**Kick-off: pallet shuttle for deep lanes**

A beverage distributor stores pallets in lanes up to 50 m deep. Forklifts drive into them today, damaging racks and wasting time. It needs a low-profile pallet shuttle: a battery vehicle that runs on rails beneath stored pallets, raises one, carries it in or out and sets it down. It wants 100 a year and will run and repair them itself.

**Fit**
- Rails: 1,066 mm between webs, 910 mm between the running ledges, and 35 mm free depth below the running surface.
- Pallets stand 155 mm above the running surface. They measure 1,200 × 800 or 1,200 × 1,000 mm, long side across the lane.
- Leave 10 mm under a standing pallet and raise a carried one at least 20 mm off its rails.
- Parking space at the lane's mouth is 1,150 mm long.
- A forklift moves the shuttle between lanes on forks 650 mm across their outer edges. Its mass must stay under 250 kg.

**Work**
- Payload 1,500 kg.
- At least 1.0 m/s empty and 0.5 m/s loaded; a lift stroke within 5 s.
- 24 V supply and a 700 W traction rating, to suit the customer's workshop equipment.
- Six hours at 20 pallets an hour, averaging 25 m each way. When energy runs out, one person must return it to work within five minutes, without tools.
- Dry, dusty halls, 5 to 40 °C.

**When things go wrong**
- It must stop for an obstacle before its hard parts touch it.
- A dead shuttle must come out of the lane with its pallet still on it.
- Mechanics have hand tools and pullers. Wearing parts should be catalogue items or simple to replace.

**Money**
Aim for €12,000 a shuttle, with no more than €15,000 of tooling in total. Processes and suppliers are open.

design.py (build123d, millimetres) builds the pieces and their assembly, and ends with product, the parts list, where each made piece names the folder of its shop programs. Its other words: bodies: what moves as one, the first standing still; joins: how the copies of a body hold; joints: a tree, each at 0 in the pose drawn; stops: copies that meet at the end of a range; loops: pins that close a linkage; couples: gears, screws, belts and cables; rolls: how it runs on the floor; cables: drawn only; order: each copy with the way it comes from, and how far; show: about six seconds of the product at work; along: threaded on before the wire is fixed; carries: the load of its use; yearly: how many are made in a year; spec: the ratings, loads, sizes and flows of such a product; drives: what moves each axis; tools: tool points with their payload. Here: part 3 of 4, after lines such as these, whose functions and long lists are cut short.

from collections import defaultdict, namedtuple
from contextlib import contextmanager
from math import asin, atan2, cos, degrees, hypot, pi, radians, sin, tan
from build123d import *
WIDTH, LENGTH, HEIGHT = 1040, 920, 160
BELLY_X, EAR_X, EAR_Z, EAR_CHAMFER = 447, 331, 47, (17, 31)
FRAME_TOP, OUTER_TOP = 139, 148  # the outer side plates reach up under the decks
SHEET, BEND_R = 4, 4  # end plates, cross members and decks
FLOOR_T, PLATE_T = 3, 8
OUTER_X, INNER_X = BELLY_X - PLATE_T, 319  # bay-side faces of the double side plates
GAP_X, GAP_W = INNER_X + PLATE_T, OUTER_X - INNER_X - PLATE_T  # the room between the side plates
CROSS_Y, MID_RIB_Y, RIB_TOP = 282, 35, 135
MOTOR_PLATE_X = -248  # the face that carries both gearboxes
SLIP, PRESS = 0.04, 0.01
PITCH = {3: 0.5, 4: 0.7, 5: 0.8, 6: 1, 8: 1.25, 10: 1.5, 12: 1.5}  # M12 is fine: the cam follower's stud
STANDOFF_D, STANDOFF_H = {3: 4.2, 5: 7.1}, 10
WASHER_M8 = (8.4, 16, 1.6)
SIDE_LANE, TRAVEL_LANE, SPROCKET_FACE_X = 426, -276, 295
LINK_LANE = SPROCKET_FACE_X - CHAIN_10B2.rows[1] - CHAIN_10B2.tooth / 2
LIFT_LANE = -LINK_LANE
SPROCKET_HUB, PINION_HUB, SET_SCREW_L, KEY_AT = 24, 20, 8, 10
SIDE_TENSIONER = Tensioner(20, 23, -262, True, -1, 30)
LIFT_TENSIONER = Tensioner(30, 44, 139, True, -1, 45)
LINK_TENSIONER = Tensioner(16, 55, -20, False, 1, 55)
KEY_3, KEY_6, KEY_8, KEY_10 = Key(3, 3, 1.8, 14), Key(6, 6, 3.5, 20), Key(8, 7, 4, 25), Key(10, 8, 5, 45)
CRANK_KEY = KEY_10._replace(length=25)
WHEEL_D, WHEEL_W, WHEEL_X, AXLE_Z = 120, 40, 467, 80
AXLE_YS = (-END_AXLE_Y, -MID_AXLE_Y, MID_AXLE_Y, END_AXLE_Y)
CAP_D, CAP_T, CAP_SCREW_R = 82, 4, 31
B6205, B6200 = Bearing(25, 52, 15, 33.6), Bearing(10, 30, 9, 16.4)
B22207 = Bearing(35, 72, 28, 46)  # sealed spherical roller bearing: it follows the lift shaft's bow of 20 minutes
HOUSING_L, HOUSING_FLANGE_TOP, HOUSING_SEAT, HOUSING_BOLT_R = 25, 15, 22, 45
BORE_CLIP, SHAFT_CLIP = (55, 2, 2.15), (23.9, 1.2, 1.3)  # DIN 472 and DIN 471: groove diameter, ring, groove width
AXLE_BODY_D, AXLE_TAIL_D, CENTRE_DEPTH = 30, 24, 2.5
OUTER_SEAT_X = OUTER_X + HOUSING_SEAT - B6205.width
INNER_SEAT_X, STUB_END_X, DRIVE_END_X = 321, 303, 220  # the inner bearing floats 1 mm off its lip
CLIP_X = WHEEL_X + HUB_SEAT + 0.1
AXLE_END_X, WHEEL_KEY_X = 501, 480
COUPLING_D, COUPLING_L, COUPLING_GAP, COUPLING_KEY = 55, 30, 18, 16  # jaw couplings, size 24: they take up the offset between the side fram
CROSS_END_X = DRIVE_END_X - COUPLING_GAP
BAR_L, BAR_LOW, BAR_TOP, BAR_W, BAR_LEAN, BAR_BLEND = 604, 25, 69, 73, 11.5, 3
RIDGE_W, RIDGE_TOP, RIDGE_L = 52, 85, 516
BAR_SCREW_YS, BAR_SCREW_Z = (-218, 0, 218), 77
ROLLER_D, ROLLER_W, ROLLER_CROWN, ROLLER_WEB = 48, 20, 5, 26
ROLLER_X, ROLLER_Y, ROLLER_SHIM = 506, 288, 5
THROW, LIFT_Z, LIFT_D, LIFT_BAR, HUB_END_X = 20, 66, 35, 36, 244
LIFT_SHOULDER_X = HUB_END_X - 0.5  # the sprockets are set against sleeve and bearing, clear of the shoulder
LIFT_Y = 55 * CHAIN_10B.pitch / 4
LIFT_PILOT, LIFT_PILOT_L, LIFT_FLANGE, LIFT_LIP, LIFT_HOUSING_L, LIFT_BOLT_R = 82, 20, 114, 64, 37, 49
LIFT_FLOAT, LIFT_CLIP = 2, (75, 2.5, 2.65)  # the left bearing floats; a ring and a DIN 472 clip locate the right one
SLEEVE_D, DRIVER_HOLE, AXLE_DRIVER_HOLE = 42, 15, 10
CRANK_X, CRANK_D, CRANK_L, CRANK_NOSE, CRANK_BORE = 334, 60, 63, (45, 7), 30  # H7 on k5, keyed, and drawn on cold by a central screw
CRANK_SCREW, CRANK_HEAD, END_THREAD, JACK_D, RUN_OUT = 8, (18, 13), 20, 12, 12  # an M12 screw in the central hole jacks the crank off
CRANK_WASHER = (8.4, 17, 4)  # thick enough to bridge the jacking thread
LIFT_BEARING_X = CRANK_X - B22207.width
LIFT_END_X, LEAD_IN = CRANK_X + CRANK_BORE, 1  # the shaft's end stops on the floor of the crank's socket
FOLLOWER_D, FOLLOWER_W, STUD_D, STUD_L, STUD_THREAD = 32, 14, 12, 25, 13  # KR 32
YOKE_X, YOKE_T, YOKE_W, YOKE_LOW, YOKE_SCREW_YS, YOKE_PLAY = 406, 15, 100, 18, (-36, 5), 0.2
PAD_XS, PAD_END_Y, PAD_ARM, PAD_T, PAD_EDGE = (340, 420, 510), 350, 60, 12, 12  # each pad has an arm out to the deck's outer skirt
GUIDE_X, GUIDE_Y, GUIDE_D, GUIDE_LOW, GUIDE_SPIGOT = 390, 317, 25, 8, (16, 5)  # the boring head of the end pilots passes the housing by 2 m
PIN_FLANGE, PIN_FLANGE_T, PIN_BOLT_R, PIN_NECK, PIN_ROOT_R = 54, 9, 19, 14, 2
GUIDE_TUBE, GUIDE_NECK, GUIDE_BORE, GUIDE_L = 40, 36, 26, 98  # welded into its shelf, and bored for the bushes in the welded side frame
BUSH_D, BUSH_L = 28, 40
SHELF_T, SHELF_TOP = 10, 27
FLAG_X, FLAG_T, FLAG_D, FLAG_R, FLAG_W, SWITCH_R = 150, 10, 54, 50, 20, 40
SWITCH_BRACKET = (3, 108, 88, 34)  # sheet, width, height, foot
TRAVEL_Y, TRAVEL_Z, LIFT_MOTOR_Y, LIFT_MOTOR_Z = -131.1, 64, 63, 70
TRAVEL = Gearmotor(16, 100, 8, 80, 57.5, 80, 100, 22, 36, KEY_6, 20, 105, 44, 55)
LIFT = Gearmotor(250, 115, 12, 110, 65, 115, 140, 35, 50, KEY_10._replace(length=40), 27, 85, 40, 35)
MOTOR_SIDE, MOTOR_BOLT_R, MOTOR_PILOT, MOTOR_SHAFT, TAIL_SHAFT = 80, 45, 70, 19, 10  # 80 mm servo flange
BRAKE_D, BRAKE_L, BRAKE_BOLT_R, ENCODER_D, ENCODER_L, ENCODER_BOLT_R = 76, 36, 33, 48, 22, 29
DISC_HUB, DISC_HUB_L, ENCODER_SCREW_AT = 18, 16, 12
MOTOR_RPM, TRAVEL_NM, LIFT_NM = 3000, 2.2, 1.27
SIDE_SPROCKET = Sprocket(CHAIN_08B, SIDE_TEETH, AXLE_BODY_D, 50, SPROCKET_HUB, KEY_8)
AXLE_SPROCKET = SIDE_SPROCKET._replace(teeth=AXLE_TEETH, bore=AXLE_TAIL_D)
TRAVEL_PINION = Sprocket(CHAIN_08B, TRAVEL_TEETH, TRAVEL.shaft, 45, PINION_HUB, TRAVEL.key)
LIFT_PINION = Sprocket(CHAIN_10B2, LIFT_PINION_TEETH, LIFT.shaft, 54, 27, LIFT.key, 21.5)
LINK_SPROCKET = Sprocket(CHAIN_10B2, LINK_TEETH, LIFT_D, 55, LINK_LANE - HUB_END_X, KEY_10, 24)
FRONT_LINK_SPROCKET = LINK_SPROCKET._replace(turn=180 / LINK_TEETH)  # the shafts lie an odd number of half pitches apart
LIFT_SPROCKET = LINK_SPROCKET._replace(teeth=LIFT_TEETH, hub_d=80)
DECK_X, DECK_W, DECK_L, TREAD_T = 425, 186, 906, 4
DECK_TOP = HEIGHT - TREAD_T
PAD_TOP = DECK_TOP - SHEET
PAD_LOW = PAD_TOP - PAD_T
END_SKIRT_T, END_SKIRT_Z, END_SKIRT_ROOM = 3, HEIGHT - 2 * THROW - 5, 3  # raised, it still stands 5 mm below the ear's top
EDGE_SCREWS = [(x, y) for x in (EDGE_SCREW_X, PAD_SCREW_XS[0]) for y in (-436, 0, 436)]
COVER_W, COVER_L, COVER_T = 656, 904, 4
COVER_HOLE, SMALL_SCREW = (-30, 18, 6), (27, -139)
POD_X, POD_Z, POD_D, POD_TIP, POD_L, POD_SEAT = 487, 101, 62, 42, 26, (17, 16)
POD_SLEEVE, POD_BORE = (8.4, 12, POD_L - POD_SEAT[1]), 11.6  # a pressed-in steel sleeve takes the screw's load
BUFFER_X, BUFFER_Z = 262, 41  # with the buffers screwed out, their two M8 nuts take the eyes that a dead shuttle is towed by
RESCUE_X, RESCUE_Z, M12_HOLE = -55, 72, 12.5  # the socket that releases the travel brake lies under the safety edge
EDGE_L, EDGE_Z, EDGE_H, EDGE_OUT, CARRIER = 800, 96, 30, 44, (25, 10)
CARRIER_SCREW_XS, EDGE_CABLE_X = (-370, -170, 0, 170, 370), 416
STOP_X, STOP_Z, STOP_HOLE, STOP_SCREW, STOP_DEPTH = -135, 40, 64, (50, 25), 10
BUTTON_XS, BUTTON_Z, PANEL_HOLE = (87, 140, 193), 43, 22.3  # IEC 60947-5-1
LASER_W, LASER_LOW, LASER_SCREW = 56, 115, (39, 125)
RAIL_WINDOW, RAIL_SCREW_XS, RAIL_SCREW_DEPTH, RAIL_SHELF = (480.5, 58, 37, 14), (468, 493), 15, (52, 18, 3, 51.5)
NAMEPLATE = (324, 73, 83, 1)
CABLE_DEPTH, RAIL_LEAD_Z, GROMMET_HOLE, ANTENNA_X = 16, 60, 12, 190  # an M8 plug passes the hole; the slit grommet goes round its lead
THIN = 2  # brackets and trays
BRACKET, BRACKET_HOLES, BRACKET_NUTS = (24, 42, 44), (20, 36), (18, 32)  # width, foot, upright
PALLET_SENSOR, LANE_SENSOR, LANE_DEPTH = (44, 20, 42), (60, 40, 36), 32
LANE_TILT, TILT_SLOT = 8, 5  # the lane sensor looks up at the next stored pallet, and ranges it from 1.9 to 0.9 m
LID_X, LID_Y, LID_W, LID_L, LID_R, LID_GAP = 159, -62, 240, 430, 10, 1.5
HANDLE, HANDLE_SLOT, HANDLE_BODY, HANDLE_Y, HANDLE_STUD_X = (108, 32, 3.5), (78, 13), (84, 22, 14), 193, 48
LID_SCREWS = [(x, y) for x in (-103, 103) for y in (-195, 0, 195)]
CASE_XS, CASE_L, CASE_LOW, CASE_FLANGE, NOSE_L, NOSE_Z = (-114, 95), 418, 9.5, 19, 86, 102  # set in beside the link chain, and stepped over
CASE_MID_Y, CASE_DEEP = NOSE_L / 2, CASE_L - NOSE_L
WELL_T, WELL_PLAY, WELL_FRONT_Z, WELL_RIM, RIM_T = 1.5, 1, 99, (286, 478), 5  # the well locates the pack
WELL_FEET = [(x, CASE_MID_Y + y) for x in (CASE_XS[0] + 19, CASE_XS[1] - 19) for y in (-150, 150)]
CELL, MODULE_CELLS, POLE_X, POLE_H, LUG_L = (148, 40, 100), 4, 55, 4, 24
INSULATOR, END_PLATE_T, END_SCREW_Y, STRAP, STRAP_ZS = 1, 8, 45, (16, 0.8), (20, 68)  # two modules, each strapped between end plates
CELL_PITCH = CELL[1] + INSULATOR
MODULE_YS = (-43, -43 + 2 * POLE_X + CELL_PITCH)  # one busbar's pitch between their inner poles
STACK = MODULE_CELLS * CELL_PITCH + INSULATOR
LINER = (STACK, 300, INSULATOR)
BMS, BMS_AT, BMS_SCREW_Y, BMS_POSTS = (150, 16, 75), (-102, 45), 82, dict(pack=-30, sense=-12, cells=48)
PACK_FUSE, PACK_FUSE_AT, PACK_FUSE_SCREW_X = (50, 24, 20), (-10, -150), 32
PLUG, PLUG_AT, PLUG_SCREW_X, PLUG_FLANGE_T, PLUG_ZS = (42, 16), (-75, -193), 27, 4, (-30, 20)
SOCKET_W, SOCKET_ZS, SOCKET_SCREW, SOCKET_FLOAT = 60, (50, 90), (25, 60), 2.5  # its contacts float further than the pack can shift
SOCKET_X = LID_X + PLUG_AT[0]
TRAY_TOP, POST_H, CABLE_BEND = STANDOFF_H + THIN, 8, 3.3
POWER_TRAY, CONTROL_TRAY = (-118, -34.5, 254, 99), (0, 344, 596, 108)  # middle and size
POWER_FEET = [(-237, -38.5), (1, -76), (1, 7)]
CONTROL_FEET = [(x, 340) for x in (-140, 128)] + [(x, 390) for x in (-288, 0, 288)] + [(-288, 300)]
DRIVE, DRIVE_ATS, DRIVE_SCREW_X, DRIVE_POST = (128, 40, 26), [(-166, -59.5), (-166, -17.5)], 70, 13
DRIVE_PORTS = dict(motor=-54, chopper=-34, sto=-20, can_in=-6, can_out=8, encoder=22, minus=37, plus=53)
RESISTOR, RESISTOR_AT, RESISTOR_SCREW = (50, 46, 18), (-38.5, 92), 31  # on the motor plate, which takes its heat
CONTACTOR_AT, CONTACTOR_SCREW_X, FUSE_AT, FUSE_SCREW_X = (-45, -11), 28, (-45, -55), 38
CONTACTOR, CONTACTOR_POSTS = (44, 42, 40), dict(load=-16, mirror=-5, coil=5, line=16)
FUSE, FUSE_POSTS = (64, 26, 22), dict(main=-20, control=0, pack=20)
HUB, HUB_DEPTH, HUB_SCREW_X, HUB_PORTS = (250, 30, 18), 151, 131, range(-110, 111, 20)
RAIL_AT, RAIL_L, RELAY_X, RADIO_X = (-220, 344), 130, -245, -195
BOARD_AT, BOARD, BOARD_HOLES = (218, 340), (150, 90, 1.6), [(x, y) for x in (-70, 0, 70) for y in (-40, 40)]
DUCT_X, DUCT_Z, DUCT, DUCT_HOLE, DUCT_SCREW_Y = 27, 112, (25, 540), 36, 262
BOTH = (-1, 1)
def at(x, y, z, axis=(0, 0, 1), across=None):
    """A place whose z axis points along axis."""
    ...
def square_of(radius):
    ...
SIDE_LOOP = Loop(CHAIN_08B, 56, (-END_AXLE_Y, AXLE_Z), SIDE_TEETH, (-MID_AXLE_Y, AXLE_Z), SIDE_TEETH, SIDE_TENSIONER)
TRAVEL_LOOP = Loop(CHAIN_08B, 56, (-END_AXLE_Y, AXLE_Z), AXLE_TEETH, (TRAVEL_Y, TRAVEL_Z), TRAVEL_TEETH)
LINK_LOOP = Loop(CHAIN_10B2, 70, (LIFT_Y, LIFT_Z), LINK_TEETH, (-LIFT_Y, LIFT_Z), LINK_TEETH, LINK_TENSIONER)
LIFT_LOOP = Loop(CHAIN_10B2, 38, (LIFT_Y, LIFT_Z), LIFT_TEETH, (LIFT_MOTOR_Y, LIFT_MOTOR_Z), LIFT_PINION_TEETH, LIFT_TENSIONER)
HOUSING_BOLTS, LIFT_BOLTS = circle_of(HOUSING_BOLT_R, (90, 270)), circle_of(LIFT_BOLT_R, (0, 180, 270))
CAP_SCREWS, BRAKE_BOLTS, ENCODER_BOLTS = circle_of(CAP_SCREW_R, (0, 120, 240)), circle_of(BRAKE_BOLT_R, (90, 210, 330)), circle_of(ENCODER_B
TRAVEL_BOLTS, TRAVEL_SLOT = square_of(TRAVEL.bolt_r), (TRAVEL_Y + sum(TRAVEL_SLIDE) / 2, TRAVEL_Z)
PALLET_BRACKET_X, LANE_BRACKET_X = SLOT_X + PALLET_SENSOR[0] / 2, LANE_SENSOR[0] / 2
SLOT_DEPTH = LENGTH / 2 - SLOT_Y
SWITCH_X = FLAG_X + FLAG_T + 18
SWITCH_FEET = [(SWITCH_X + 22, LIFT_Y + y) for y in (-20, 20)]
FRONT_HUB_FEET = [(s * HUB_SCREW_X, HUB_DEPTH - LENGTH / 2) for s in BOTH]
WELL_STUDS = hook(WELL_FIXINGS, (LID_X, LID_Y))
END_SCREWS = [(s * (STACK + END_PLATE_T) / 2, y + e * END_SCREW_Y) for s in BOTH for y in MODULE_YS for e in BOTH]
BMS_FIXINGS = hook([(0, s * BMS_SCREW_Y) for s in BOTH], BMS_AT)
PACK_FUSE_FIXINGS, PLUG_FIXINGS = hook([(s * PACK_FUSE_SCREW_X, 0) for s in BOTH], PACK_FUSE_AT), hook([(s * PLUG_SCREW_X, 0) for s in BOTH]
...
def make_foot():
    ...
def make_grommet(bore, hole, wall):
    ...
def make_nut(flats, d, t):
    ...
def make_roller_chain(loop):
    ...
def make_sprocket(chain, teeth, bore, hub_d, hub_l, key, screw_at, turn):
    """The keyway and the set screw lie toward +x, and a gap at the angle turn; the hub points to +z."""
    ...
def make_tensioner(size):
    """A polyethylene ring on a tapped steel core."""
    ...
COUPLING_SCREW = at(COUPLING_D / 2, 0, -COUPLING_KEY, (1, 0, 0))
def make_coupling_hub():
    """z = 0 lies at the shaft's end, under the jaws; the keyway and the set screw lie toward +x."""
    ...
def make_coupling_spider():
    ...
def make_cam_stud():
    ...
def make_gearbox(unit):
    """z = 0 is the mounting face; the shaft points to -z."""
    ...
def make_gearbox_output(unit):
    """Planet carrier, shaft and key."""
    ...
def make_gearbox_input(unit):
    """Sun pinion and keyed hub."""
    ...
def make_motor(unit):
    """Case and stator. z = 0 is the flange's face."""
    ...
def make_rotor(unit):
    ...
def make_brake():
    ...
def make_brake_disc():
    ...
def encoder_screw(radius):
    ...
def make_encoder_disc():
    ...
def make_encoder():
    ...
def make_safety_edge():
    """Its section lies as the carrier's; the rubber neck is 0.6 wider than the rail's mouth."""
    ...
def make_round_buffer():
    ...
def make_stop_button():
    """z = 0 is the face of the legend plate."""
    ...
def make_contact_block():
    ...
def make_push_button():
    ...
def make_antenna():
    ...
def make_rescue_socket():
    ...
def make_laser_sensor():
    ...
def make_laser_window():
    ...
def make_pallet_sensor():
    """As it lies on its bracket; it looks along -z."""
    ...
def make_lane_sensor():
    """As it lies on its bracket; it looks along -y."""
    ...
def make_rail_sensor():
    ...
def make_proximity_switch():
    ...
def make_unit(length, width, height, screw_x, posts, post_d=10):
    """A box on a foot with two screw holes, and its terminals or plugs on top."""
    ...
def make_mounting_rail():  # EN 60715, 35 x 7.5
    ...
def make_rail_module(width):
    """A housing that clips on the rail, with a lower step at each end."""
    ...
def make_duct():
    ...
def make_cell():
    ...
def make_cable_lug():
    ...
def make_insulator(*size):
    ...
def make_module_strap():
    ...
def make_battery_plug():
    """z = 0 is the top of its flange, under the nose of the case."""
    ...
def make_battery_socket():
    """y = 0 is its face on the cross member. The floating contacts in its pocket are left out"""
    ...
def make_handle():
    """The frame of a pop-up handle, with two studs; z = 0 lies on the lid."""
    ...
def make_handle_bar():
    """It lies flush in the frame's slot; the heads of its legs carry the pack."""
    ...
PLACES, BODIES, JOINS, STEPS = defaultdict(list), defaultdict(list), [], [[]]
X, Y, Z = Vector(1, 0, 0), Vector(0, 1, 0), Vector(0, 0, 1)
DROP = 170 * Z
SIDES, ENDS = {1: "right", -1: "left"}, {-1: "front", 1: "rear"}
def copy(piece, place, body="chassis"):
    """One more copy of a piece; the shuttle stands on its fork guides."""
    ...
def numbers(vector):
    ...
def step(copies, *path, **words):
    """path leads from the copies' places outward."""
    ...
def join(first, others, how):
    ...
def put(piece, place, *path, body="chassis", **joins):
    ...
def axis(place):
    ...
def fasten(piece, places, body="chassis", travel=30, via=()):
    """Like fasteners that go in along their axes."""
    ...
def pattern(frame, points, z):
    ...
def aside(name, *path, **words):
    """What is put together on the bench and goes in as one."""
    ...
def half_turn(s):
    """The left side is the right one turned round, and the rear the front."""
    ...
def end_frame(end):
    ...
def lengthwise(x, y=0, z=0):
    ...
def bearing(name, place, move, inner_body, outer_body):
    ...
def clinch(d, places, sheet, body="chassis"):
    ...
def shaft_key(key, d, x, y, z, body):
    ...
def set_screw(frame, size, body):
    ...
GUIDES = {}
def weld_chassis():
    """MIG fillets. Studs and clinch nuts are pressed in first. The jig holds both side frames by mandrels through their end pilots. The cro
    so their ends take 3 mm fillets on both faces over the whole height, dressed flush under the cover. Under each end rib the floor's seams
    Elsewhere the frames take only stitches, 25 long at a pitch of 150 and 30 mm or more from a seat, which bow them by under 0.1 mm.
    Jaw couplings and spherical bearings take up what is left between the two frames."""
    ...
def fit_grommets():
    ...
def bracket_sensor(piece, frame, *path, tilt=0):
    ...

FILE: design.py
def fit_end(end):
    frame, out = end_frame(end), end * Y
    face = lambda x, z, depth=0: frame * at(x, depth, z, -Y, X)
    behind = lambda x, z, depth=SHEET: frame * at(x, depth, z, Y, X)
    with aside(f"{ENDS[end]} stop bracket with nuts", -40 * out, DROP):
        hat = put("Stop bracket", behind(STOP_X, STOP_Z))
        clinch(5, [behind(STOP_X + s * STOP_SCREW[0], STOP_SCREW[1], SHEET + THIN) for s in BOTH], hat)
    fasten("Countersunk screw M5x10", [face(STOP_X + s * STOP_SCREW[0], STOP_SCREW[1]) for s in BOTH])
    put("Stop legend", face(STOP_X, STOP_Z, SHEET + STOP_DEPTH), 30 * out)
    put("Stop button", face(STOP_X, STOP_Z, SHEET + STOP_DEPTH - 1), 40 * out)
    put("Stop contact block", face(STOP_X, STOP_Z, SHEET + STOP_DEPTH + THIN), -30 * out, DROP)
    if end < 0:
        fasten("Power button", [face(BUTTON_XS[0], BUTTON_Z)], travel=40)
        fasten("Push button", [face(x, BUTTON_Z) for x in BUTTON_XS[1:]], travel=40)
        fasten("Button nut", [behind(x, BUTTON_Z) for x in BUTTON_XS], travel=45, via=[DROP])
        put("Nameplate", face(NAMEPLATE[0], 0), 10 * out, glue="Front plate-1")
    else:
        fasten("Antenna", [face(ANTENNA_X, BUTTON_Z)])
        fasten("Thin nut M12", [behind(ANTENNA_X, BUTTON_Z)], travel=20)
    fasten("Rescue socket", [face(RESCUE_X, RESCUE_Z)])
    fasten("Thin nut M12", [behind(RESCUE_X, RESCUE_Z)], travel=16, via=[-20 * out, DROP])
    bracket_sensor("Lane sensor", frame * Pos(LANE_BRACKET_X, LANE_DEPTH, FLOOR_T), -30 * out, DROP, tilt=LANE_TILT)
    fasten("Countersunk screw M4x8", [frame * at(LANE_BRACKET_X + x, LANE_DEPTH, 0, -Z) for x in BRACKET_NUTS])
    for s in BOTH:
        bracket_sensor("Pallet sensor", frame * at(s * PALLET_BRACKET_X, SLOT_DEPTH, FRAME_TOP - SHEET, -Z, s * X), -25 * out, DROP)
        fasten("Countersunk screw M4x8", [frame * Pos(s * (PALLET_BRACKET_X + x), SLOT_DEPTH, FRAME_TOP) for x in BRACKET_NUTS])
        put("Rail sensor", frame * Pos(s * RAIL_WINDOW[0], 0, RAIL_SHELF[3]), 30 * out)
        fasten("Cap screw M3x16", [frame * Pos(s * x, RAIL_SCREW_DEPTH, RAIL_SHELF[3] + RAIL_WINDOW[3] - 1) for x in RAIL_SCREW_XS])
    step([copy("Laser sensor", frame), copy("Laser window", frame)], -50 * out, 60 * Z)
    fasten("Countersunk screw M5x12", [face(s * LASER_SCREW[0], LASER_SCREW[1]) for s in BOTH])
    carrier = put("Edge carrier", frame * at(0, 0, EDGE_Z, X, Z), 20 * out)
    fasten("Button screw M4x8", [face(x, EDGE_Z, -THIN) for x in CARRIER_SCREW_XS])
    put("Safety edge", frame * at(0, 0, EDGE_Z, X, Z), (EDGE_L + 20) * end * X, press=carrier)
    fasten("Round buffer", [face(s * BUFFER_X, BUFFER_Z) for s in BOTH])
    for place in (face(s * POD_X, POD_Z) for s in BOTH):
        pod = put("Corner pod", place, 30 * out)
        put("Pod sleeve", place, 30 * out, press=pod)
    fasten("Washer M8", [face(s * POD_X, POD_Z, -POD_SLEEVE[2]) for s in BOTH])
    fasten("Cap screw M8x25", [face(s * POD_X, POD_Z, -POD_SLEEVE[2] - WASHER_M8[2]) for s in BOTH], travel=45)


def screw_unit(piece, frame, screw_x, *path, screw="Cap screw M4x8", via=()):
    put(piece, frame, *path)
    fasten(screw, pattern(frame, [(s * screw_x, 0) for s in BOTH], THIN), travel=15, via=via)


def fit_electrics():
    with aside("power tray", DROP):
        tray = put("Power tray", Pos(*POWER_TRAY[:2], STANDOFF_H))
        clinch(4, [at(x, y, STANDOFF_H, -Z) for x, y in POWER_FIXINGS], tray)
        for xy in DRIVE_ATS:
            screw_unit("Motor drive", Pos(*xy, TRAY_TOP), DRIVE_SCREW_X, 50 * Z, screw="Screw with thread lock")
        screw_unit("Contactor", Pos(*CONTACTOR_AT, TRAY_TOP), CONTACTOR_SCREW_X, 50 * Z)
        screw_unit("Main fuse", Pos(*FUSE_AT, TRAY_TOP), FUSE_SCREW_X, 80 * Z)
    fasten("Button screw M5x8", pattern(Pos(), POWER_FEET, TRAY_TOP))
    screw_unit("Brake resistor", at(MOTOR_PLATE_X, *RESISTOR_AT, X, Z), RESISTOR_SCREW, DROP, via=[20 * X, DROP])
    with aside("control tray", DROP):
        tray = put("Control tray", Pos(*CONTROL_TRAY[:2], STANDOFF_H))
        join(tray, fasten("Standoff M3", pattern(Pos(*BOARD_AT), BOARD_HOLES, STANDOFF_H), travel=-15), "press")
        clinch(4, [at(x, y, STANDOFF_H, -Z) for x, y in RAIL_FIXINGS + HUB_FIXINGS], tray)
        screw_unit("Sensor hub", Pos(0, LENGTH / 2 - HUB_DEPTH, TRAY_TOP), HUB_SCREW_X, 40 * Z)
        rail = put("Mounting rail", Pos(*RAIL_AT, TRAY_TOP), 20 * Z)
        fasten("Button screw M4x8", pattern(Pos(), RAIL_FIXINGS, TRAY_TOP + 1))
        put("Safety relay", Pos(RELAY_X, RAIL_AT[1], TRAY_TOP), 90 * Z, snap=rail)
        put("Radio receiver", Pos(RADIO_X, RAIL_AT[1], TRAY_TOP), 90 * Z, snap=rail)
    fasten("Button screw M5x8", pattern(Pos(), CONTROL_FEET, TRAY_TOP))
    put("Controller board", Pos(*BOARD_AT, 2 * STANDOFF_H), DROP)
    fasten("Button screw M3x6", pattern(Pos(*BOARD_AT), BOARD_HOLES, 2 * STANDOFF_H + BOARD[2]))
    put("Sensor hub", Pos(0, HUB_DEPTH - LENGTH / 2, FLOOR_T), DROP)
    fasten("Lock nut M4", pattern(Pos(), FRONT_HUB_FEET, FLOOR_T + THIN))
    put("Battery socket", Pos(SOCKET_X, -CROSS_Y, 0), DROP)
    fasten("Cap screw M5x12", [at(SOCKET_X + s * SOCKET_SCREW[0], -CROSS_Y - SHEET, SOCKET_SCREW[1], -Y) for s in BOTH], travel=20)
    put("Switch bracket", Pos(SWITCH_X, LIFT_Y, FLOOR_T), DROP)
    fasten("Lock nut M4", pattern(Pos(), SWITCH_FEET, FLOOR_T + SWITCH_BRACKET[0]))
    switches = [lengthwise(SWITCH_X, LIFT_Y + s * SWITCH_R, LIFT_Z) for s in BOTH]
    fasten("Lift switch", switches, travel=25)
    fasten("Thin nut M12", [place * Pos(0, 0, SWITCH_BRACKET[0]) for place in switches], travel=35)
    fasten("Thin nut M12", [place * Rot(180, 0, 0) for place in switches], travel=20)


def axle_body(s, y):
    return "front axle" if y == AXLE_YS[0] else f"{SIDES[s]} wheel {AXLE_YS.index(y) + 1}"


SPROCKETS = {}

def fit_axle(s, y):
    body, out, front = axle_body(s, y), s * X, y == AXLE_YS[0]
    on_axle = lambda x, way=1: at(s * x, y, AXLE_Z, way * out, Z)
    outer, inner = at(s * OUTER_X, y, AXLE_Z, out, s * Y), at(s * GAP_X, y, AXLE_Z, -out, -s * Y)
    inner_end, name = (DRIVE_END_X, "Drive axle") if front else (STUB_END_X, "Stub axle")
    if y < 0:
        SPROCKETS[s, y] = put("Side sprocket", on_axle(SIDE_LANE, -1), DROP, body=body)
    with aside(f"{SIDES[s]} axle {AXLE_YS.index(y) + 1}", (BELLY_X - inner_end + 10) * out):
        housing = put("Axle housing", outer)
        inner_ring, _ = bearing("Axle bearing", on_axle(OUTER_SEAT_X), -30 * out, body, "chassis")
        put("Bore circlip", on_axle(OUTER_SEAT_X - BORE_CLIP[1]), -15 * out, snap=housing)
        axle = put(name, on_axle(AXLE_END_X), -70 * out, body=body, press=inner_ring)
        if y < 0:
            shaft_key(KEY_8, AXLE_BODY_D, s * (SIDE_LANE - KEY_AT), y, AXLE_Z, body)
    fasten("Cap screw M8x16", pattern(outer, HOUSING_BOLTS, HOUSING_FLANGE_TOP))
    if y < 0:
        set_screw(on_axle(SIDE_LANE, -1), SIDE_SPROCKET, body)
    slide = -(GAP_X - inner_end + 3) * out
    with aside(f"{SIDES[s]} inner bearing {AXLE_YS.index(y) + 1}", slide, DROP):
        put("Axle housing", inner)
        inner_ring, _ = bearing("Axle bearing", on_axle(INNER_SEAT_X - B6205.width), 30 * out, body, "chassis")
    join(inner_ring, [axle], "press")
    fasten("Cap screw M8x16", pattern(inner, HOUSING_BOLTS, HOUSING_FLANGE_TOP), via=[22 * Y, DROP])
    return axle


def fit_wheel(s, y, axle):
    body, out = axle_body(s, y), s * X
    on_axle = lambda x: at(s * x, y, AXLE_Z, out, Z)
    shaft_key(KEY_8, B6205.bore, s * WHEEL_KEY_X, y, AXLE_Z, body)
    with aside(f"{SIDES[s]} wheel {AXLE_YS.index(y) + 1} with tyre", 70 * out):
        hub = put("Wheel hub", on_axle(WHEEL_X), body=body)
        put("Tyre", on_axle(WHEEL_X), 50 * out, body=body, overmould=hub)
    put("Shaft circlip", on_axle(CLIP_X), 20 * out, body=body, snap=axle)
    put("Wheel cap", on_axle(WHEEL_X + WHEEL_W - CAP_T), 20 * out, body=body)
    fasten("Countersunk screw M5x12", pattern(on_axle(WHEEL_X), CAP_SCREWS, WHEEL_W), body)


def couple_front_axle():
    y, body = AXLE_YS[0], "front axle"
    frame = at(TRAVEL_LANE, y, AXLE_Z, -X, Z)
    shaft_key(KEY_8, AXLE_TAIL_D, TRAVEL_LANE - KEY_AT, y, AXLE_Z, body)
    SPROCKETS["axle"] = put("Axle sprocket", frame, 85 * X, DROP, body=body)
    set_screw(frame, AXLE_SPROCKET, body)
    outer, inner = [{s: at(s * x, y, AXLE_Z, way * s * X, Z) for s in BOTH} for x, way in ((DRIVE_END_X, -1), (CROSS_END_X, 1))]
    slid_back = {}
    for s in BOTH:
        shaft_key(KEY_8, AXLE_TAIL_D, s * (DRIVE_END_X + COUPLING_KEY), y, AXLE_Z, body)
        slid_back[put("Coupling hub", outer[s], -(COUPLING_L + 5) * s * X, DROP, body=body)] = numbers(COUPLING_GAP * s * X)
    with aside("cross shaft with hubs", DROP, aside=slid_back):
        put("Cross shaft", at(0, y, AXLE_Z, X, Z), body=body)
        for s in BOTH:
            shaft_key(KEY_8, AXLE_TAIL_D, s * (CROSS_END_X - COUPLING_KEY), y, AXLE_Z, body)
            put("Coupling hub", inner[s], (COUPLING_L + 5) * s * X, body=body)
            put("Coupling spider", inner[s], (COUPLING_GAP + 5) * s * X, body=body)
    seated = (COUPLING_D - AXLE_TAIL_D) / 2 - KEY_8.h + KEY_8.depth - SET_SCREW_L
    fasten("Set screw M6x8", [hub * COUPLING_SCREW * Pos(0, 0, -seated) for hub in (*outer.values(), *inner.values())], body, 25)


def fit_gearmotor(name, unit, pinion, lane, y, z, way, loop):
    """way: the side of its plugs."""
    title, output, rotor = name.capitalize(), name + " pinion", name + " rotor"
    frame = at(MOTOR_PLATE_X, y, z, X, way * Y)
    keyed = lambda x: at(x, y, z, X, (0, cos(loop.second_gap), sin(loop.second_gap)))
    motor, brake = frame * Pos(0, 0, unit.length), frame * Pos(0, 0, unit.length + unit.motor)
    encoder = brake * Pos(0, 0, BRAKE_L)
    with aside(name + " gearmotor", (unit.shaft_l + 3) * X, DROP):
        step([copy(title + " gearbox", frame), copy(title + " gearbox output", keyed(MOTOR_PLATE_X), output), copy(title + " gearbox input", frame, rotor)])
        step([copy(title + " motor", motor), copy(title + " motor rotor", motor, rotor)], 45 * X)
        fasten("Cap screw M5x16", pattern(motor, square_of(MOTOR_BOLT_R), 8), travel=unit.motor)
        step([copy("Brake", brake), copy("Brake disc", brake, rotor)], 60 * X)
        fasten("Cap screw M4x45", pattern(brake, BRAKE_BOLTS, BRAKE_L), travel=55)
        step([copy("Encoder", encoder), copy("Encoder disc", encoder, rotor)], 25 * X)
        fasten("Cap screw M4x8", pattern(encoder, ENCODER_BOLTS, THIN))
        fasten("Set screw M3x4", [encoder * encoder_screw(DISC_HUB / 2)], rotor)
        SPROCKETS[name] = put(title + " pinion", keyed(lane), -unit.shaft_l * X, body=output)
        set_screw(keyed(lane), pinion, output)
    if not loop.tensioner:
        for s in BOTH:
            put("Nut bar", frame * Pos(s * TRAVEL_BOLTS[0][0], 0, -2 * PLATE_T), DROP)
    fasten("Cap screw M8x20" if loop.tensioner else "Cap screw M8x25", pattern(frame, square_of(unit.bolt_r), unit.flange_t), travel=320, via=[DROP])


def fit_lift_shaft(end):
    """Keys up, cranks down. Each crank seats on the shaft's end, and its nose pushes the bearing to its place."""
    y, body = end * LIFT_Y, ENDS[end] + " lift shaft"
    housings = {s: at(s * (INNER_X + LIFT_PILOT_L), y, LIFT_Z, -s * X, -s * Y) for s in BOTH}
    link = ("Link sprocket", LINK_SPROCKET) if end > 0 else ("Front link sprocket", FRONT_LINK_SPROCKET)
    sprockets = {1: (*link, LINK_LANE), -1: ("Lift sprocket", LIFT_SPROCKET, LIFT_LANE)}
    with aside(body + " with cranks", DROP):
        shaft = put("Lift shaft", at(0, y, LIFT_Z, X, Z), body=body)
        if end > 0:
            flag = at(FLAG_X, y, LIFT_Z, X, -Y)
            put("Lift flag", flag, (LIFT_END_X - FLAG_X + 10) * X, body=body)
            fasten("Set screw M6x8", [flag * at(-LIFT_BAR / 2 - SET_SCREW_L, 0, FLAG_T / 2, -X)], body, 15)
        for s, housing in housings.items():
            on_shaft, off = lambda x: at(s * x, y, LIFT_Z, s * X, Z), (LIFT_END_X - LIFT_SHOULDER_X + 10) * s * X
            if s > 0 or end > 0:
                piece, size, lane = sprockets[s]
                shaft_key(size.key, LIFT_D, s * LIFT_KEY_X, y, LIFT_Z, body)
                SPROCKETS[piece] = put(piece, at(lane, y, LIFT_Z, -s * X, Z), off, body=body)
                set_screw(at(lane, y, LIFT_Z, -s * X, Z), size, body)
                put("Short shaft sleeve", on_shaft(SPROCKET_FACE_X), off, body=body)
            else:
                put("Long shaft sleeve", on_shaft(HUB_END_X), off, body=body)
            with aside(f"{ENDS[end]} {SIDES[s]} lift bearing", off):
                seat_name = put("Lift housing", housing)
                if s > 0:
                    put("Locating ring", on_shaft(LIFT_BEARING_X - LIFT_FLOAT), 45 * X)
                inner_ring, _ = bearing("Lift bearing", on_shaft(LIFT_BEARING_X), 45 * s * X, body, "chassis")
                if s > 0:
                    put("Lift circlip", on_shaft(CRANK_X), 15 * X, snap=seat_name)
            join(inner_ring, [shaft], "press")
            crank = on_shaft(CRANK_X)
            shaft_key(CRANK_KEY, LIFT_D, s * CRANK_KEY_X, y, LIFT_Z, body)
            put("Crank", crank, 35 * s * X, body=body, press=shaft)
            fasten("Crank washer", [crank * Pos(0, 0, CRANK_L - CRANK_HEAD[1])], body, 20)
            fasten("Cap screw M8x40", [crank * Pos(0, 0, CRANK_L - CRANK_HEAD[1] + CRANK_WASHER[2])], body, 55)
            stud = crank * Pos(-THROW, 0, CRANK_L)
            step([copy("Cam follower stud", stud, body), copy("Cam follower ring", stud * Pos(0, 0, 1), f"{ENDS[end]} {SIDES[s]} cam follower")], 35 * s * X)
    for housing in housings.values():  # straight in through the outer side plate, before the wheels go on
        fasten("Cap screw M8x16", [place * Rot(180, 0, 0) for place in pattern(housing, LIFT_BOLTS, LIFT_PILOT_L - PLATE_T)], travel=GAP_W + 30)


def fit_guides():
    for (s, end), housing in GUIDES.items():
        for k in (2, 1):
            put("Guide bush", Pos(s * GUIDE_X, end * GUIDE_Y, SHELF_TOP + GUIDE_L - k * BUSH_L), DROP, press=housing)


def fit_yokes():
    for s in BOTH:
        for end in BOTH:
            put("Yoke", at(s * (YOKE_X - YOKE_T / 2), end * LIFT_Y, LIFT_Z, s * X, s * Y), (FOLLOWER_W + 2) * s * X, DROP, body=SIDES[s] + " deck")


def fit_chains():
    facing = lambda x, yz, way: at(x, *yz, way * X, Y if way > 0 else Z)
    sides = [("Side tensioner", s * OUTER_X, SIDE_LOOP, -s) for s in BOTH]
    for piece, x, loop, way in sides + [("Motor chain tensioner", MOTOR_PLATE_X - PLATE_T, LIFT_LOOP, -1), ("Link tensioner", INNER_X, LINK_LOOP, -1)]:
        yz = loop.tensioner_at
        put(piece, facing(x, yz, way), DROP)
        fasten("Washer M8", [facing(x - way * PLATE_T, yz, -way)], travel=10)
        fasten("Cap screw M8x20", [facing(x - way * (PLATE_T + WASHER_M8[2]), yz, -way)], travel=25)
    for piece, lane, loop in (("Side chain", -SIDE_LANE, SIDE_LOOP), ("Side chain", SIDE_LANE, SIDE_LOOP), ("Travel chain", TRAVEL_LANE, TRAVEL_LOOP), ("Link chain", LINK_LANE, LINK_LOOP), ("Lift chain", LIFT_LANE, LIFT_LOOP)):
        step([copy(piece, lengthwise(lane, *loop.first))], in_place="threaded")


def fit_side(s):
    frame, deck = half_turn(s), SIDES[s] + " deck"
    put("Side bar", frame * Pos(BELLY_X, 0, 0), 90 * s * X)
    fasten("Button screw M8x60", [frame * at(BELLY_X + RIDGE_W, y, BAR_SCREW_Z, X) for y in BAR_SCREW_YS], travel=70)
    for end in BOTH:
        seat_at, body = Pos(s * ROLLER_X, end * ROLLER_Y, BAR_TOP), f"{ENDS[end]} {SIDES[s]} guide roller"
        put("Roller shim", seat_at, 20 * Z)
        with aside(body + " with bearings", 60 * Z):
            roller = put("Guide roller", seat_at * Pos(0, 0, ROLLER_SHIM), body=body)
            put("Roller spacer", seat_at * Pos(0, 0, ROLLER_SHIM + B6200.width), 25 * Z)
            for z, way in ((0, -1), (ROLLER_W - B6200.width, 1)):
                join(bearing("Roller bearing", seat_at * Pos(0, 0, ROLLER_SHIM + z), 15 * way * Z, "chassis", body)[1], [roller], "press")
        fasten("Shoulder screw", [seat_at], travel=50)
    for end, piece in ((-1, "Short lift pad"), (1, "Long lift pad")):
        pin, pad = frame * Pos(GUIDE_X, end * GUIDE_Y, PAD_LOW), frame * Pos(YOKE_X, end * LIFT_Y, PAD_LOW)
        put("Guide pin", pin, DROP, body=deck)
        put(piece, pad, 40 * Z, body=deck)
        fasten("Countersunk screw M8x20", pattern(pin, square_of(PIN_BOLT_R), PAD_T), deck)
        fasten("Countersunk screw M8x25", pattern(pad, [(0, y) for y in YOKE_SCREW_YS], PAD_T), deck)
    with aside(deck + " with nuts", 80 * Z):
        channel = put("Deck", frame * Pos(DECK_X, 0, DECK_TOP), body=deck)
        for end in BOTH:
            put("End skirt", frame * at(DECK_X, end * (DECK_L - END_SKIRT_T) / 2 + END_SKIRT_T / 2, DECK_TOP, -Y, X), 10 * end * Y, body=deck, weld=channel)
        clinch(6, [frame * at(x, y, PAD_TOP, -Z) for x, y in EDGE_SCREWS], channel, deck)
    put("Tread plate", frame * Pos(DECK_X, 0, DECK_TOP), 30 * Z, body=deck)
    fasten("Countersunk screw M6x16", pattern(frame, pad_screws(-1) + pad_screws(1), HEIGHT), deck)
    fasten("Countersunk screw M6x12", pattern(frame, EDGE_SCREWS, HEIGHT), deck)


def fit_well():
    """The duct stays with the chassis, so the well lifts out without the harness."""
    put("Cable duct", Pos(DUCT_X, 0, DUCT_Z), DROP)
    fasten("Button screw M3x6", [Pos(DUCT_X, s * DUCT_SCREW_Y, DUCT_Z - DUCT[0] / 2 + 1.5) for s in BOTH])
    with aside("battery well", DROP):
        well = put("Battery well", Pos(LID_X, LID_Y + CASE_MID_Y, FLOOR_T))
        put("Well frame", Pos(LID_X, LID_Y, FRAME_TOP - RIM_T), 20 * Z, weld=well)
    fasten("Nut M4", pattern(Pos(), WELL_STUDS, FLOOR_T + WELL_T), travel=150)


def pole(module, k, side):
    """The front or the rear pole of a module's kth cell from the left."""
    return (k - (MODULE_CELLS - 1) / 2) * CELL_PITCH, MODULE_YS[module] + side * POLE_X


POLE_Z = CASE_LOW + THIN + INSULATOR + CELL[2] + POLE_H
LUGS = (pole(0, 0, 1), 320), (pole(1, 0, -1), 135)  # place and heading of the plus and the minus lead


def fit_module(frame, module):
    """Self-adhesive insulators part the cells from each other and from the end plates; two straps draw the stack tight."""
    y, floor = MODULE_YS[module], CASE_LOW + THIN
    with aside(f"cell module {module + 1}", DROP):
        last = first = put("Module end plate", frame * lengthwise(-STACK / 2 - END_PLATE_T, y, floor))
        for k in range(MODULE_CELLS + 1):
            last = put("Cell insulator", frame * Pos(pole(module, k - 0.5, 0)[0], y, floor + INSULATOR), 20 * X, glue=last)
            if k < MODULE_CELLS:
                last = put("Cell", frame * Pos(*pole(module, k, 0), floor + INSULATOR) * Rot(0, 0, 90), 20 * X, glue=last)
        last = put("Module end plate", frame * lengthwise(STACK / 2, y, floor), 20 * X, glue=last)
        for z in STRAP_ZS:
            strap = copy("Module strap", frame * Pos(0, y, floor + z))
            step([strap], in_place="tied")
            join(strap, [first, last], "tie")


def fit_battery():
    frame, floor = Pos(LID_X, LID_Y, 0), CASE_LOW + THIN
    with aside("battery", DROP):
        case = put("Battery case", frame)
        clinch(4, [frame * at(x, y, z, -Z) for points, z in ((BMS_FIXINGS, CASE_LOW), (PACK_FUSE_FIXINGS, NOSE_Z)) for x, y in points], case)
        clinch(4, pattern(frame, PLUG_FIXINGS, NOSE_Z + THIN), case)
        for s in BOTH:
            with aside(f"{SIDES[s]} case side with nuts", 40 * s * X):
                side = put(f"{SIDES[s].capitalize()} case side", frame, weld=case)
                clinch(4, [frame * at(x, y, FRAME_TOP - THIN, -Z) for x, y in LID_SCREWS if x * s > 0], side)
        for foot in fasten("Rubber foot", pattern(frame, WELL_FEET, CASE_LOW), travel=-10):
            join(foot, [case], "glue")
            join(foot, ["Battery well-1"], "rests")
        screw_unit("Battery management unit", frame * Pos(*BMS_AT, floor) * Rot(0, 0, 90), BMS_SCREW_Y, 30 * X, DROP)
        put("Floor liner", frame * Pos(0, sum(MODULE_YS) / 2, floor), DROP, glue=case)
        for module in (0, 1):
            fit_module(frame, module)
        fasten("Button screw M4x12", [frame * at(x, y, CASE_LOW, -Z) for x, y in END_SCREWS])
        bars = [Pos(*pole(module, k + 0.5, (-1) ** (k + module + 1))) * Rot(0, 0, 90) for module in (0, 1) for k in range(MODULE_CELLS - 1)]
        bridge = Pos(pole(0, MODULE_CELLS - 1, 0)[0], sum(MODULE_YS) / 2)
        fasten("Busbar", [frame * Pos(0, 0, POLE_Z) * bar for bar in bars + [bridge]])
        fasten("Cable lug", [frame * Pos(*xy, POLE_Z) * Rot(0, 0, turn) for xy, turn in LUGS])
        fasten("Pole screw", pattern(frame, [pole(module, k, s) for module in (0, 1) for k in range(MODULE_CELLS) for s in BOTH], POLE_Z + THIN))
        screw_unit("Pack fuse", frame * Pos(*PACK_FUSE_AT, NOSE_Z + THIN), PACK_FUSE_SCREW_X, 50 * Z)
        put("Battery plug", frame * Pos(*PLUG_AT, NOSE_Z), -40 * Z)
        fasten("Cap screw M4x8", [frame * at(x, y, NOSE_Z - PLUG_FLANGE_T, -Z) for x, y in PLUG_FIXINGS])
        with aside("battery lid with handles", 90 * Z):
            put("Battery lid", frame * Pos(0, 0, FRAME_TOP))
            for end in BOTH:
                place = frame * Pos(0, end * HANDLE_Y, FRAME_TOP + COVER_T)
                step([copy("Handle", place), copy("Handle bar", place, ENDS[end] + " handle")], 90 * Z)
            fasten("Nut M4", [frame * at(s * HANDLE_STUD_X, e * HANDLE_Y, FRAME_TOP, -Z) for s in BOTH for e in BOTH], travel=15)
        fasten("Countersunk screw M4x8", pattern(frame, LID_SCREWS, FRAME_TOP + COVER_T))


weld_chassis()
fit_grommets()
for end in BOTH:
    fit_end(end)
fit_electrics()
fit_guides()
AXLES = {(s, y): fit_axle(s, y) for s in BOTH for y in AXLE_YS}
couple_front_axle()
fit_gearmotor("travel", TRAVEL, TRAVEL_PINION, TRAVEL_LANE, TRAVEL_Y, TRAVEL_Z, 1, TRAVEL_LOOP)
fit_gearmotor("lift", LIFT, LIFT_PINION, LIFT_LANE, LIFT_MOTOR_Y, LIFT_MOTOR_Z, -1, LIFT_LOOP)
for end in BOTH:
    fit_lift_shaft(end)
fit_yokes()
fit_chains()
for (s, y), axle in AXLES.items():
    fit_wheel(s, y, axle)
fit_well()
for s in BOTH:
    fit_side(s)
put("Cover", Pos(0, 0, FRAME_TOP), 40 * Z)
fasten("Countersunk screw M5x10", pattern(Pos(), cover_screws(), FRAME_TOP + COVER_T))
fasten("Countersunk screw M4x8", [Pos(*SMALL_SCREW, FRAME_TOP + COVER_T)])
fit_battery()


def placed(piece, shape):
    return [place * shape for place in PLACES[piece]]


if __name__ == "__main__":
    assembly = Compound(children=[
        *placed("Floor pan", make_floor_pan()),  # Floor pan
        *placed("Fork guide", make_fork_guide()),  # Fork guide
        *placed("Inner side plate", make_inner_side_plate()),  # Inner side plate
        *placed("Front cross member", make_front_cross_member()),  # Front cross member
        *placed("Rear cross member", make_rear_cross_member()),  # Rear cross member
        *placed("Motor plate", make_motor_plate()),  # Motor plate
        *placed("Duct tab", make_duct_tab()),  # Duct tab
        *placed("Rib", make_rib()),  # Rib
        *placed("Guide shelf", make_guide_shelf()),  # Guide shelf
        *placed("Outer side plate", make_outer_side_plate()),  # Outer side plate
        *placed("Front plate", make_front_plate()),  # Front plate
        *placed("Sensor shelf", make_sensor_shelf()),  # Sensor shelf
        *placed("Ear gusset", make_ear_gusset()),  # Ear gusset
        *placed("Rear plate", make_rear_plate()),  # Rear plate
        *placed("Stud M4x8", make_stud(4, 8)),  # Stud M4x8
        *placed("Stud M4x12", make_stud(4, 12)),  # Stud M4x12
        *placed("Lock nut M4", make_lock_nut()),  # Lock nut M4
        *placed("Clinch nut M8", make_clinch_nut(8)),  # Clinch nut M8
        *placed("Standoff M5", make_ring(5, STANDOFF_D[5], STANDOFF_H)),  # Standoff M5
        *placed("Side grommet", make_grommet(6, GROMMET_HOLE, PLATE_T)),  # Side grommet
        *placed("Panel grommet", make_grommet(6, GROMMET_HOLE, SHEET)),  # Panel grommet
        *placed("Duct grommet", make_grommet(30, DUCT_HOLE, SHEET)),  # Duct grommet
        *placed("Stop bracket", make_stop_bracket()),  # Stop bracket
        *placed("Clinch nut M5", make_clinch_nut(5)),  # Clinch nut M5
        *placed("Countersunk screw M5x10", make_countersunk_screw(5, 10)),  # Countersunk screw M5x10
        *placed("Stop legend", make_ring(PANEL_HOLE, 60, 1)),  # Stop legend
        *placed("Stop button", make_stop_button()),  # Stop button
        *placed("Stop contact block", make_contact_block()),  # Stop contact block
        *placed("Power button", make_push_button()),  # Power button
        *placed("Push button", make_push_button()),  # Push button
        *placed("Button nut", make_nut(25, 22, 3)),  # Button nut
        *placed("Nameplate", make_nameplate()),  # Nameplate
        *placed("Lane sensor", make_lane_sensor()),  # Lane sensor
        *placed("Sensor bracket", make_sensor_bracket()),  # Sensor bracket
        *placed("Cap screw M4x8", make_cap_screw(4, 8)),  # Cap screw M4x8
        *placed("Countersunk screw M4x8", make_countersunk_screw(4, 8)),  # Countersunk screw M4x8
        *placed("Pallet sensor", make_pallet_sensor()),  # Pallet sensor
        *placed("Rail sensor", make_rail_sensor()),  # Rail sensor
        *placed("Cap screw M3x16", make_cap_screw(3, 16)),  # Cap screw M3x16
        *placed("Laser sensor", make_laser_sensor()),  # Laser sensor
        *placed("Laser window", make_laser_window()),  # Laser window
        *placed("Countersunk screw M5x12", make_countersunk_screw(5, 12)),  # Countersunk screw M5x12
        *placed("Edge carrier", make_edge_carrier()),  # Edge carrier
        *placed("Button screw M4x8", make_button_screw(4, 8)),  # Button screw M4x8
        *placed("Safety edge", make_safety_edge()),  # Safety edge
        *placed("Round buffer", make_round_buffer()),  # Round buffer
        *placed("Corner pod", make_corner_pod()),  # Corner pod
        *placed("Pod sleeve", make_ring(*POD_SLEEVE)),  # Pod sleeve
        *placed("Washer M8", make_ring(*WASHER_M8)),  # Washer M8
        *placed("Cap screw M8x25", make_cap_screw(8, 25)),  # Cap screw M8x25
        *placed("Antenna", make_antenna()),  # Antenna
        *placed("Rescue socket", make_rescue_socket()),  # Rescue socket
        *placed("Thin nut M12", make_nut(18, 12, 6)),  # Thin nut M12
        *placed("Power tray", make_power_tray()),  # Power tray
        *placed("Motor drive", make_unit(*DRIVE, DRIVE_SCREW_X, DRIVE_PORTS.values(), DRIVE_POST)),  # Motor drive
        *placed("Brake resistor", make_unit(*RESISTOR, RESISTOR_SCREW, [0])),  # Brake resistor
        *placed("Screw with thread lock", make_cap_screw(4, 8)),  # Screw with thread lock
        *placed("Contactor", make_unit(*CONTACTOR, CONTACTOR_SCREW_X, CONTACTOR_POSTS.values(), 7)),  # Contactor
        *placed("Main fuse", make_unit(*FUSE, FUSE_SCREW_X, FUSE_POSTS.values())),  # Main fuse
        *placed("Button screw M5x8", make_button_screw(5, 8)),  # Button screw M5x8
        *placed("Control tray", make_control_tray()),  # Control tray
        *placed("Standoff M3", make_ring(3, STANDOFF_D[3], STANDOFF_H)),  # Standoff M3
        *placed("Sensor hub", make_unit(*HUB, HUB_SCREW_X, HUB_PORTS)),  # Sensor hub
        *placed("Mounting rail", make_mounting_rail()),  # Mounting rail
        *placed("Safety relay", make_rail_module(45)),  # Safety relay
        *placed("Radio receiver", make_rail_module(35)),  # Radio receiver
        *placed("Controller board", make_controller_board()),  # Controller board
        *placed("Button screw M3x6", make_button_screw(3, 6)),  # Button screw M3x6
        *placed("Battery socket", make_battery_socket()),  # Battery socket
        *placed("Cap screw M5x12", make_cap_screw(5, 12)),  # Cap screw M5x12
        *placed("Switch bracket", make_switch_bracket()),  # Switch bracket
        *placed("Lift switch", make_proximity_switch()),  # Lift switch
        *placed("Guide housing", make_guide_housing()),  # Guide housing
        *placed("Guide bush", make_ring(GUIDE_D + SLIP / 2, BUSH_D + SLIP, BUSH_L)),  # Guide bush
        *placed("Side sprocket", make_sprocket(*SIDE_SPROCKET)),  # Side sprocket
        *placed("Axle housing", make_axle_housing()),  # Axle housing
        *placed("Axle bearing inner ring", make_inner_ring(B6205)),  # Axle bearing inner ring
        *placed("Axle bearing outer ring", make_outer_ring(B6205)),  # Axle bearing outer ring
        *placed("Bore circlip", make_circlip(47, BORE_CLIP[0], BORE_CLIP[1], 23.2)),  # Bore circlip
        *placed("Drive axle", make_drive_axle()),  # Drive axle
        *placed("Key 8x7x25", make_key(KEY_8)),  # Key 8x7x25
        *placed("Cap screw M8x16", make_cap_screw(8, 16)),  # Cap screw M8x16
        *placed("Set screw M6x8", make_set_screw(6, SET_SCREW_L)),  # Set screw M6x8
        *placed("Wheel hub", make_wheel_hub()),  # Wheel hub
        *placed("Tyre", make_tyre()),  # Tyre
        *placed("Shaft circlip", make_circlip(SHAFT_CLIP[0], 30, SHAFT_CLIP[1], 15)),  # Shaft circlip
        *placed("Wheel cap", make_wheel_cap()),  # Wheel cap
        *placed("Stub axle", make_stub_axle()),  # Stub axle
        *placed("Axle sprocket", make_sprocket(*AXLE_SPROCKET)),  # Axle sprocket
        *placed("Cross shaft", make_cross_shaft()),  # Cross shaft
        *placed("Coupling hub", make_coupling_hub()),  # Coupling hub
        *placed("Coupling spider", make_coupling_spider()),  # Coupling spider
        *placed("Cap screw M5x16", make_cap_screw(5, 16)),  # Cap screw M5x16
        *placed("Travel gearbox", make_gearbox(TRAVEL)),  # Travel gearbox
        *placed("Travel gearbox output", make_gearbox_output(TRAVEL)),  # Travel gearbox output
        *placed("Travel gearbox input", make_gearbox_input(TRAVEL)),  # Travel gearbox input
        *placed("Travel motor", make_motor(TRAVEL)),  # Travel motor
        *placed("Travel motor rotor", make_rotor(TRAVEL)),  # Travel motor rotor
        *placed("Brake", make_brake()),  # Brake
        *placed("Brake disc", make_brake_disc()),  # Brake disc
        *placed("Cap screw M4x45", make_cap_screw(4, 45)),  # Cap screw M4x45
        *placed("Encoder", make_encoder()),  # Encoder
        *placed("Encoder disc", make_encoder_disc()),  # Encoder disc
        *placed("Set screw M3x4", make_set_screw(3, 4)),  # Set screw M3x4
        *placed("Travel pinion", make_sprocket(*TRAVEL_PINION)),  # Travel pinion
        *placed("Nut bar", make_nut_bar()),  # Nut bar
        *placed("Lift gearbox", make_gearbox(LIFT)),  # Lift gearbox

        *placed("Lift gearbox output", make_gearbox_output(LIFT)),  # Lift gearbox output
        *placed("Lift gearbox input", make_gearbox_input(LIFT)),  # Lift gearbox input
        *placed("Lift motor", make_motor(LIFT)),  # Lift motor
        *placed("Lift motor rotor", make_rotor(LIFT)),  # Lift motor rotor
        *placed("Lift pinion", make_sprocket(*LIFT_PINION)),  # Lift pinion
        *placed("Cap screw M8x20", make_cap_screw(8, 20)),  # Cap screw M8x20
        *placed("Lift shaft", make_lift_shaft()),  # Lift shaft
        *placed("Key 10x8x45", make_key(KEY_10)),  # Key 10x8x45
        *placed("Link sprocket", make_sprocket(*LINK_SPROCKET)),  # Link sprocket
        *placed("Front link sprocket", make_sprocket(*FRONT_LINK_SPROCKET)),  # Front link sprocket
        *placed("Lift housing", make_lift_housing()),  # Lift housing
        *placed("Short shaft sleeve", make_ring(LIFT_D + 0.1, SLEEVE_D, LIFT_BEARING_X - SPROCKET_FACE_X)),  # Short shaft sleeve
        *placed("Long shaft sleeve", make_ring(LIFT_D + 0.1, SLEEVE_D, LIFT_BEARING_X - HUB_END_X)),  # Long shaft sleeve
        *placed("Locating ring", make_ring(LIFT_LIP, B22207.outside - 0.2, LIFT_FLOAT)),  # Locating ring
        *placed("Lift circlip", make_circlip(66, LIFT_CLIP[0], LIFT_CLIP[1], 32.7)),  # Lift circlip
        *placed("Lift bearing inner ring", make_inner_ring(B22207)),  # Lift bearing inner ring
        *placed("Lift bearing outer ring", make_outer_ring(B22207)),  # Lift bearing outer ring
        *placed("Crank", make_crank()),  # Crank
        *placed("Key 10x8x25", make_key(CRANK_KEY)),  # Key 10x8x25
        *placed("Crank washer", make_ring(*CRANK_WASHER)),  # Crank washer
        *placed("Cap screw M8x40", make_cap_screw(8, 40)),  # Cap screw M8x40
        *placed("Cam follower stud", make_cam_stud()),  # Cam follower stud
        *placed("Cam follower ring", make_ring(18.06, FOLLOWER_D, FOLLOWER_W)),  # Cam follower ring
        *placed("Lift flag", make_lift_flag()),  # Lift flag
        *placed("Lift sprocket", make_sprocket(*LIFT_SPROCKET)),  # Lift sprocket
        *placed("Yoke", make_yoke()),  # Yoke
        *placed("Side chain", make_roller_chain(SIDE_LOOP)),  # Side chain
        *placed("Travel chain", make_roller_chain(TRAVEL_LOOP)),  # Travel chain
        *placed("Link chain", make_roller_chain(LINK_LOOP)),  # Link chain
        *placed("Lift chain", make_roller_chain(LIFT_LOOP)),  # Lift chain
        *placed("Side tensioner", make_tensioner(SIDE_TENSIONER)),  # Side tensioner
        *placed("Motor chain tensioner", make_tensioner(LIFT_TENSIONER)),  # Motor chain tensioner
        *placed("Link tensioner", make_tensioner(LINK_TENSIONER)),  # Link tensioner
        *placed("Battery well", make_battery_well()),  # Battery well
        *placed("Well frame", make_well_frame()),  # Well frame
        *placed("Cable duct", make_duct()),  # Cable duct
        *placed("Side bar", make_side_bar()),  # Side bar
        *placed("Button screw M8x60", make_button_screw(8, 60)),  # Button screw M8x60
        *placed("Roller shim", make_ring(B6200.bore, 16, ROLLER_SHIM)),  # Roller shim
        *placed("Guide roller", make_guide_roller()),  # Guide roller
        *placed("Roller spacer", make_ring(B6200.bore, 16, ROLLER_W - 2 * B6200.width)),  # Roller spacer
        *placed("Roller bearing inner ring", make_inner_ring(B6200)),  # Roller bearing inner ring
        *placed("Roller bearing outer ring", make_outer_ring(B6200)),  # Roller bearing outer ring
        *placed("Shoulder screw", make_shoulder_screw()),  # Shoulder screw
        *placed("Guide pin", make_guide_pin()),  # Guide pin
        *placed("Short lift pad", make_short_lift_pad()),  # Short lift pad
        *placed("Countersunk screw M8x20", make_countersunk_screw(8, 20)),  # Countersunk screw M8x20
        *placed("Countersunk screw M8x25", make_countersunk_screw(8, 25)),  # Countersunk screw M8x25
        *placed("Long lift pad", make_long_lift_pad()),  # Long lift pad
        *placed("Deck", make_deck()),  # Deck
        *placed("End skirt", make_end_skirt()),  # End skirt
        *placed("Tread plate", make_tread_plate()),  # Tread plate
        *placed("Countersunk screw M6x16", make_countersunk_screw(6, 16)),  # Countersunk screw M6x16
        *placed("Clinch nut M6", make_clinch_nut(6)),  # Clinch nut M6
        *placed("Countersunk screw M6x12", make_countersunk_screw(6, 12)),  # Countersunk screw M6x12
        *placed("Cover", make_cover()),  # Cover
        *placed("Battery case", make_case_wrapper()),  # Battery case
        *placed("Clinch nut M4", make_clinch_nut(4)),  # Clinch nut M4
        *placed("Left case side", make_left_case_side()),  # Left case side
        *placed("Right case side", make_right_case_side()),  # Right case side
        *placed("Rubber foot", make_foot()),  # Rubber foot
        *placed("Battery management unit", make_unit(*BMS, BMS_SCREW_Y, BMS_POSTS.values())),  # Battery management unit
        *placed("Cell", make_cell()),  # Cell
        *placed("Busbar", make_busbar()),  # Busbar
        *placed("Cable lug", make_cable_lug()),  # Cable lug
        *placed("Pole screw", make_pole_screw()),  # Pole screw
        *placed("Floor liner", make_insulator(*LINER)),  # Floor liner
        *placed("Cell insulator", make_insulator(INSULATOR, CELL[0], CELL[2])),  # Cell insulator
        *placed("Module strap", make_module_strap()),  # Module strap
        *placed("Button screw M4x12", make_button_screw(4, 12)),  # Button screw M4x12
        *placed("Pack fuse", make_unit(*PACK_FUSE, PACK_FUSE_SCREW_X, ())),  # Pack fuse
        *placed("Module end plate", make_module_end_plate()),  # Module end plate
        *placed("Battery plug", make_battery_plug()),  # Battery plug
        *placed("Battery lid", make_battery_lid()),  # Battery lid
        *placed("Handle", make_handle()),  # Handle
        *placed("Handle bar", make_handle_bar()),  # Handle bar
        *placed("Nut M4", make_nut(7, 4, 3.2)),  # Nut M4
    ])


# ================================================================ the list of pieces
PAINT, BLACK, RUBBER = "#3d4043 paint", "#1c1c1e plastic", "black rubber"
S235, S355, GALVANISED, C45, CR_MO = "mild steel S235", "structural steel S355", "galvanised steel DX51D", "steel C45", "alloy steel 42CrMo4"
SHEET_ALLOY, BAR_ALLOY, ACETAL = "aluminium 5052-H32", "aluminium 6061-T6", "acetal (POM)"
MADE = [
    (S235, PAINT, "Floor pan, Fork guide, Inner side plate, Outer side plate, Front cross member, Rear cross member, Motor plate, Duct tab, Rib, Guide shelf, Sensor shelf, Ear gusset, Front plate, Rear plate, Well frame, Deck, End skirt"),
    (S355, PAINT, "Guide housing"),
    ("steel DC01", PAINT, "Battery well"),
    (S235, "blackened steel", "Wheel cap"),
    (S355, "zinc steel", "Short lift pad, Long lift pad"),
    (S235, "zinc steel", "Lift flag, Switch bracket, Nut bar"),
    (GALVANISED, "zinc steel", "Sensor bracket, Power tray, Control tray"),
    ("steel DC01", "black paint", "Stop bracket"),
    (C45, "blackened steel", "Axle housing, Lift housing, Cross shaft, Guide pin"),
    (CR_MO, "blackened steel", "Stub axle, Drive axle, Lift shaft, Crank, Yoke"),
    (SHEET_ALLOY, PAINT, "Cover, Battery lid"),
    (SHEET_ALLOY, "aluminium", "Tread plate, Battery case, Left case side, Right case side, Module end plate"),
    ("copper", "tin", "Busbar"),
    (BAR_ALLOY, PAINT, "Side bar"),
    (BAR_ALLOY, "#6e6c6c paint", "Wheel hub"),
    ("aluminium 6063-T6", "black paint", "Edge carrier"),
    ("stainless steel 304", "stainless steel", "Nameplate"),
    (ACETAL, "#f0ede4 plastic", "Guide roller"),
    ("TPU", "#d9862f plastic", "Tyre"),
    ("FR4", "green plastic", "Controller board"),
]
SCREW_STANDARDS = {"Cap": "ISO4762", "Countersunk": "ISO10642", "Button": "ISO7380", "Set": "ISO4026"}


def threads(d, places, depth, male=False, pitch=None):
    return [{"male": male, "d": d, "pitch": pitch or PITCH[d], "from": numbers(p.position), "to": numbers(p.position - depth * axis(p))} for p in places]


def bought(name, material, finish, grams=None, **words):
    return {"bought": name, "material": material, "finish": finish, **({"grams": grams} if grams else {}), **words}


def steel(name, grams=None, **words):
    return bought(name, "steel", "steel", grams, **words)


def housed(name, grams, finish=BLACK, **words):
    return bought(name, "ABS", finish, grams, **words)


def sprocket(size, chain):
    return steel(f"sprocket {chain}, {size.teeth} hardened teeth, bore {size.bore} with keyway under a {'tooth' if size.turn else 'gap'}", threads=threads(6, [at(size.hub_d / 2, 0, size.screw_at, X)], (size.hub_d - size.bore) / 2 - 3.3))


def gearmotor(title, unit, watts, rating, grams):
    gearbox = f"planetary gearbox {unit.ratio}:1, size {unit.body}, {rating}, lip-sealed, with keyed shaft and hub"
    motor = f"brushless servo motor 24 V {watts} W {MOTOR_RPM} rpm, 80 mm flange"
    return {
        f"{title} gearbox": steel(gearbox, grams[0], threads=threads(5, pattern(Pos(), square_of(MOTOR_BOLT_R), unit.length), 12)),
        f"{title} gearbox output": steel(gearbox, grams[1]),
        f"{title} gearbox input": steel(gearbox, 150),
        f"{title} motor": bought(motor, "aluminium", "black paint", grams[2], threads=threads(4, pattern(Pos(), BRAKE_BOLTS, unit.motor), 12)),
        f"{title} motor rotor": steel(motor, grams[3]),
    }


BRACKET_SCREWS = [at(0, 0, z, X) for z in BRACKET_HOLES]
LASER = "multi-beam safety laser sensor 24 V, 50 degree fan, 10 m, two OSSD outputs, with red window"
COUPLING = "jaw coupling size 24, 60 N m rated, 120 N m peak, bores 24 with keyway"
ENCODER, FOLLOWER = "hollow-shaft incremental encoder 5 V, 2500 lines", "needle cam follower KR 32, crowned, sealed"
BRAKE = "spring-applied brake 24 V 12 W, 3.2 N m"
POP_UP = "pop-up pull handle 108 x 32, push to release, 60 mm rise, 500 N, with two M4 studs"
# Screws of M5 and over in turning parts, in the lift and in the bearing housings are set with medium thread lock.
BOUGHT = {
    **{name: {"bought": f"{SCREW_STANDARDS[name.split()[0]]} {name.split()[-1]}", "finish": "zinc steel"} for name in PLACES if " screw M" in name},
    **{f"{name} bearing {ring} ring": {"bought": size} for name, size in (("Axle", "BEARING 6205"), ("Roller", "BEARING 6200")) for ring in ("inner", "outer")},
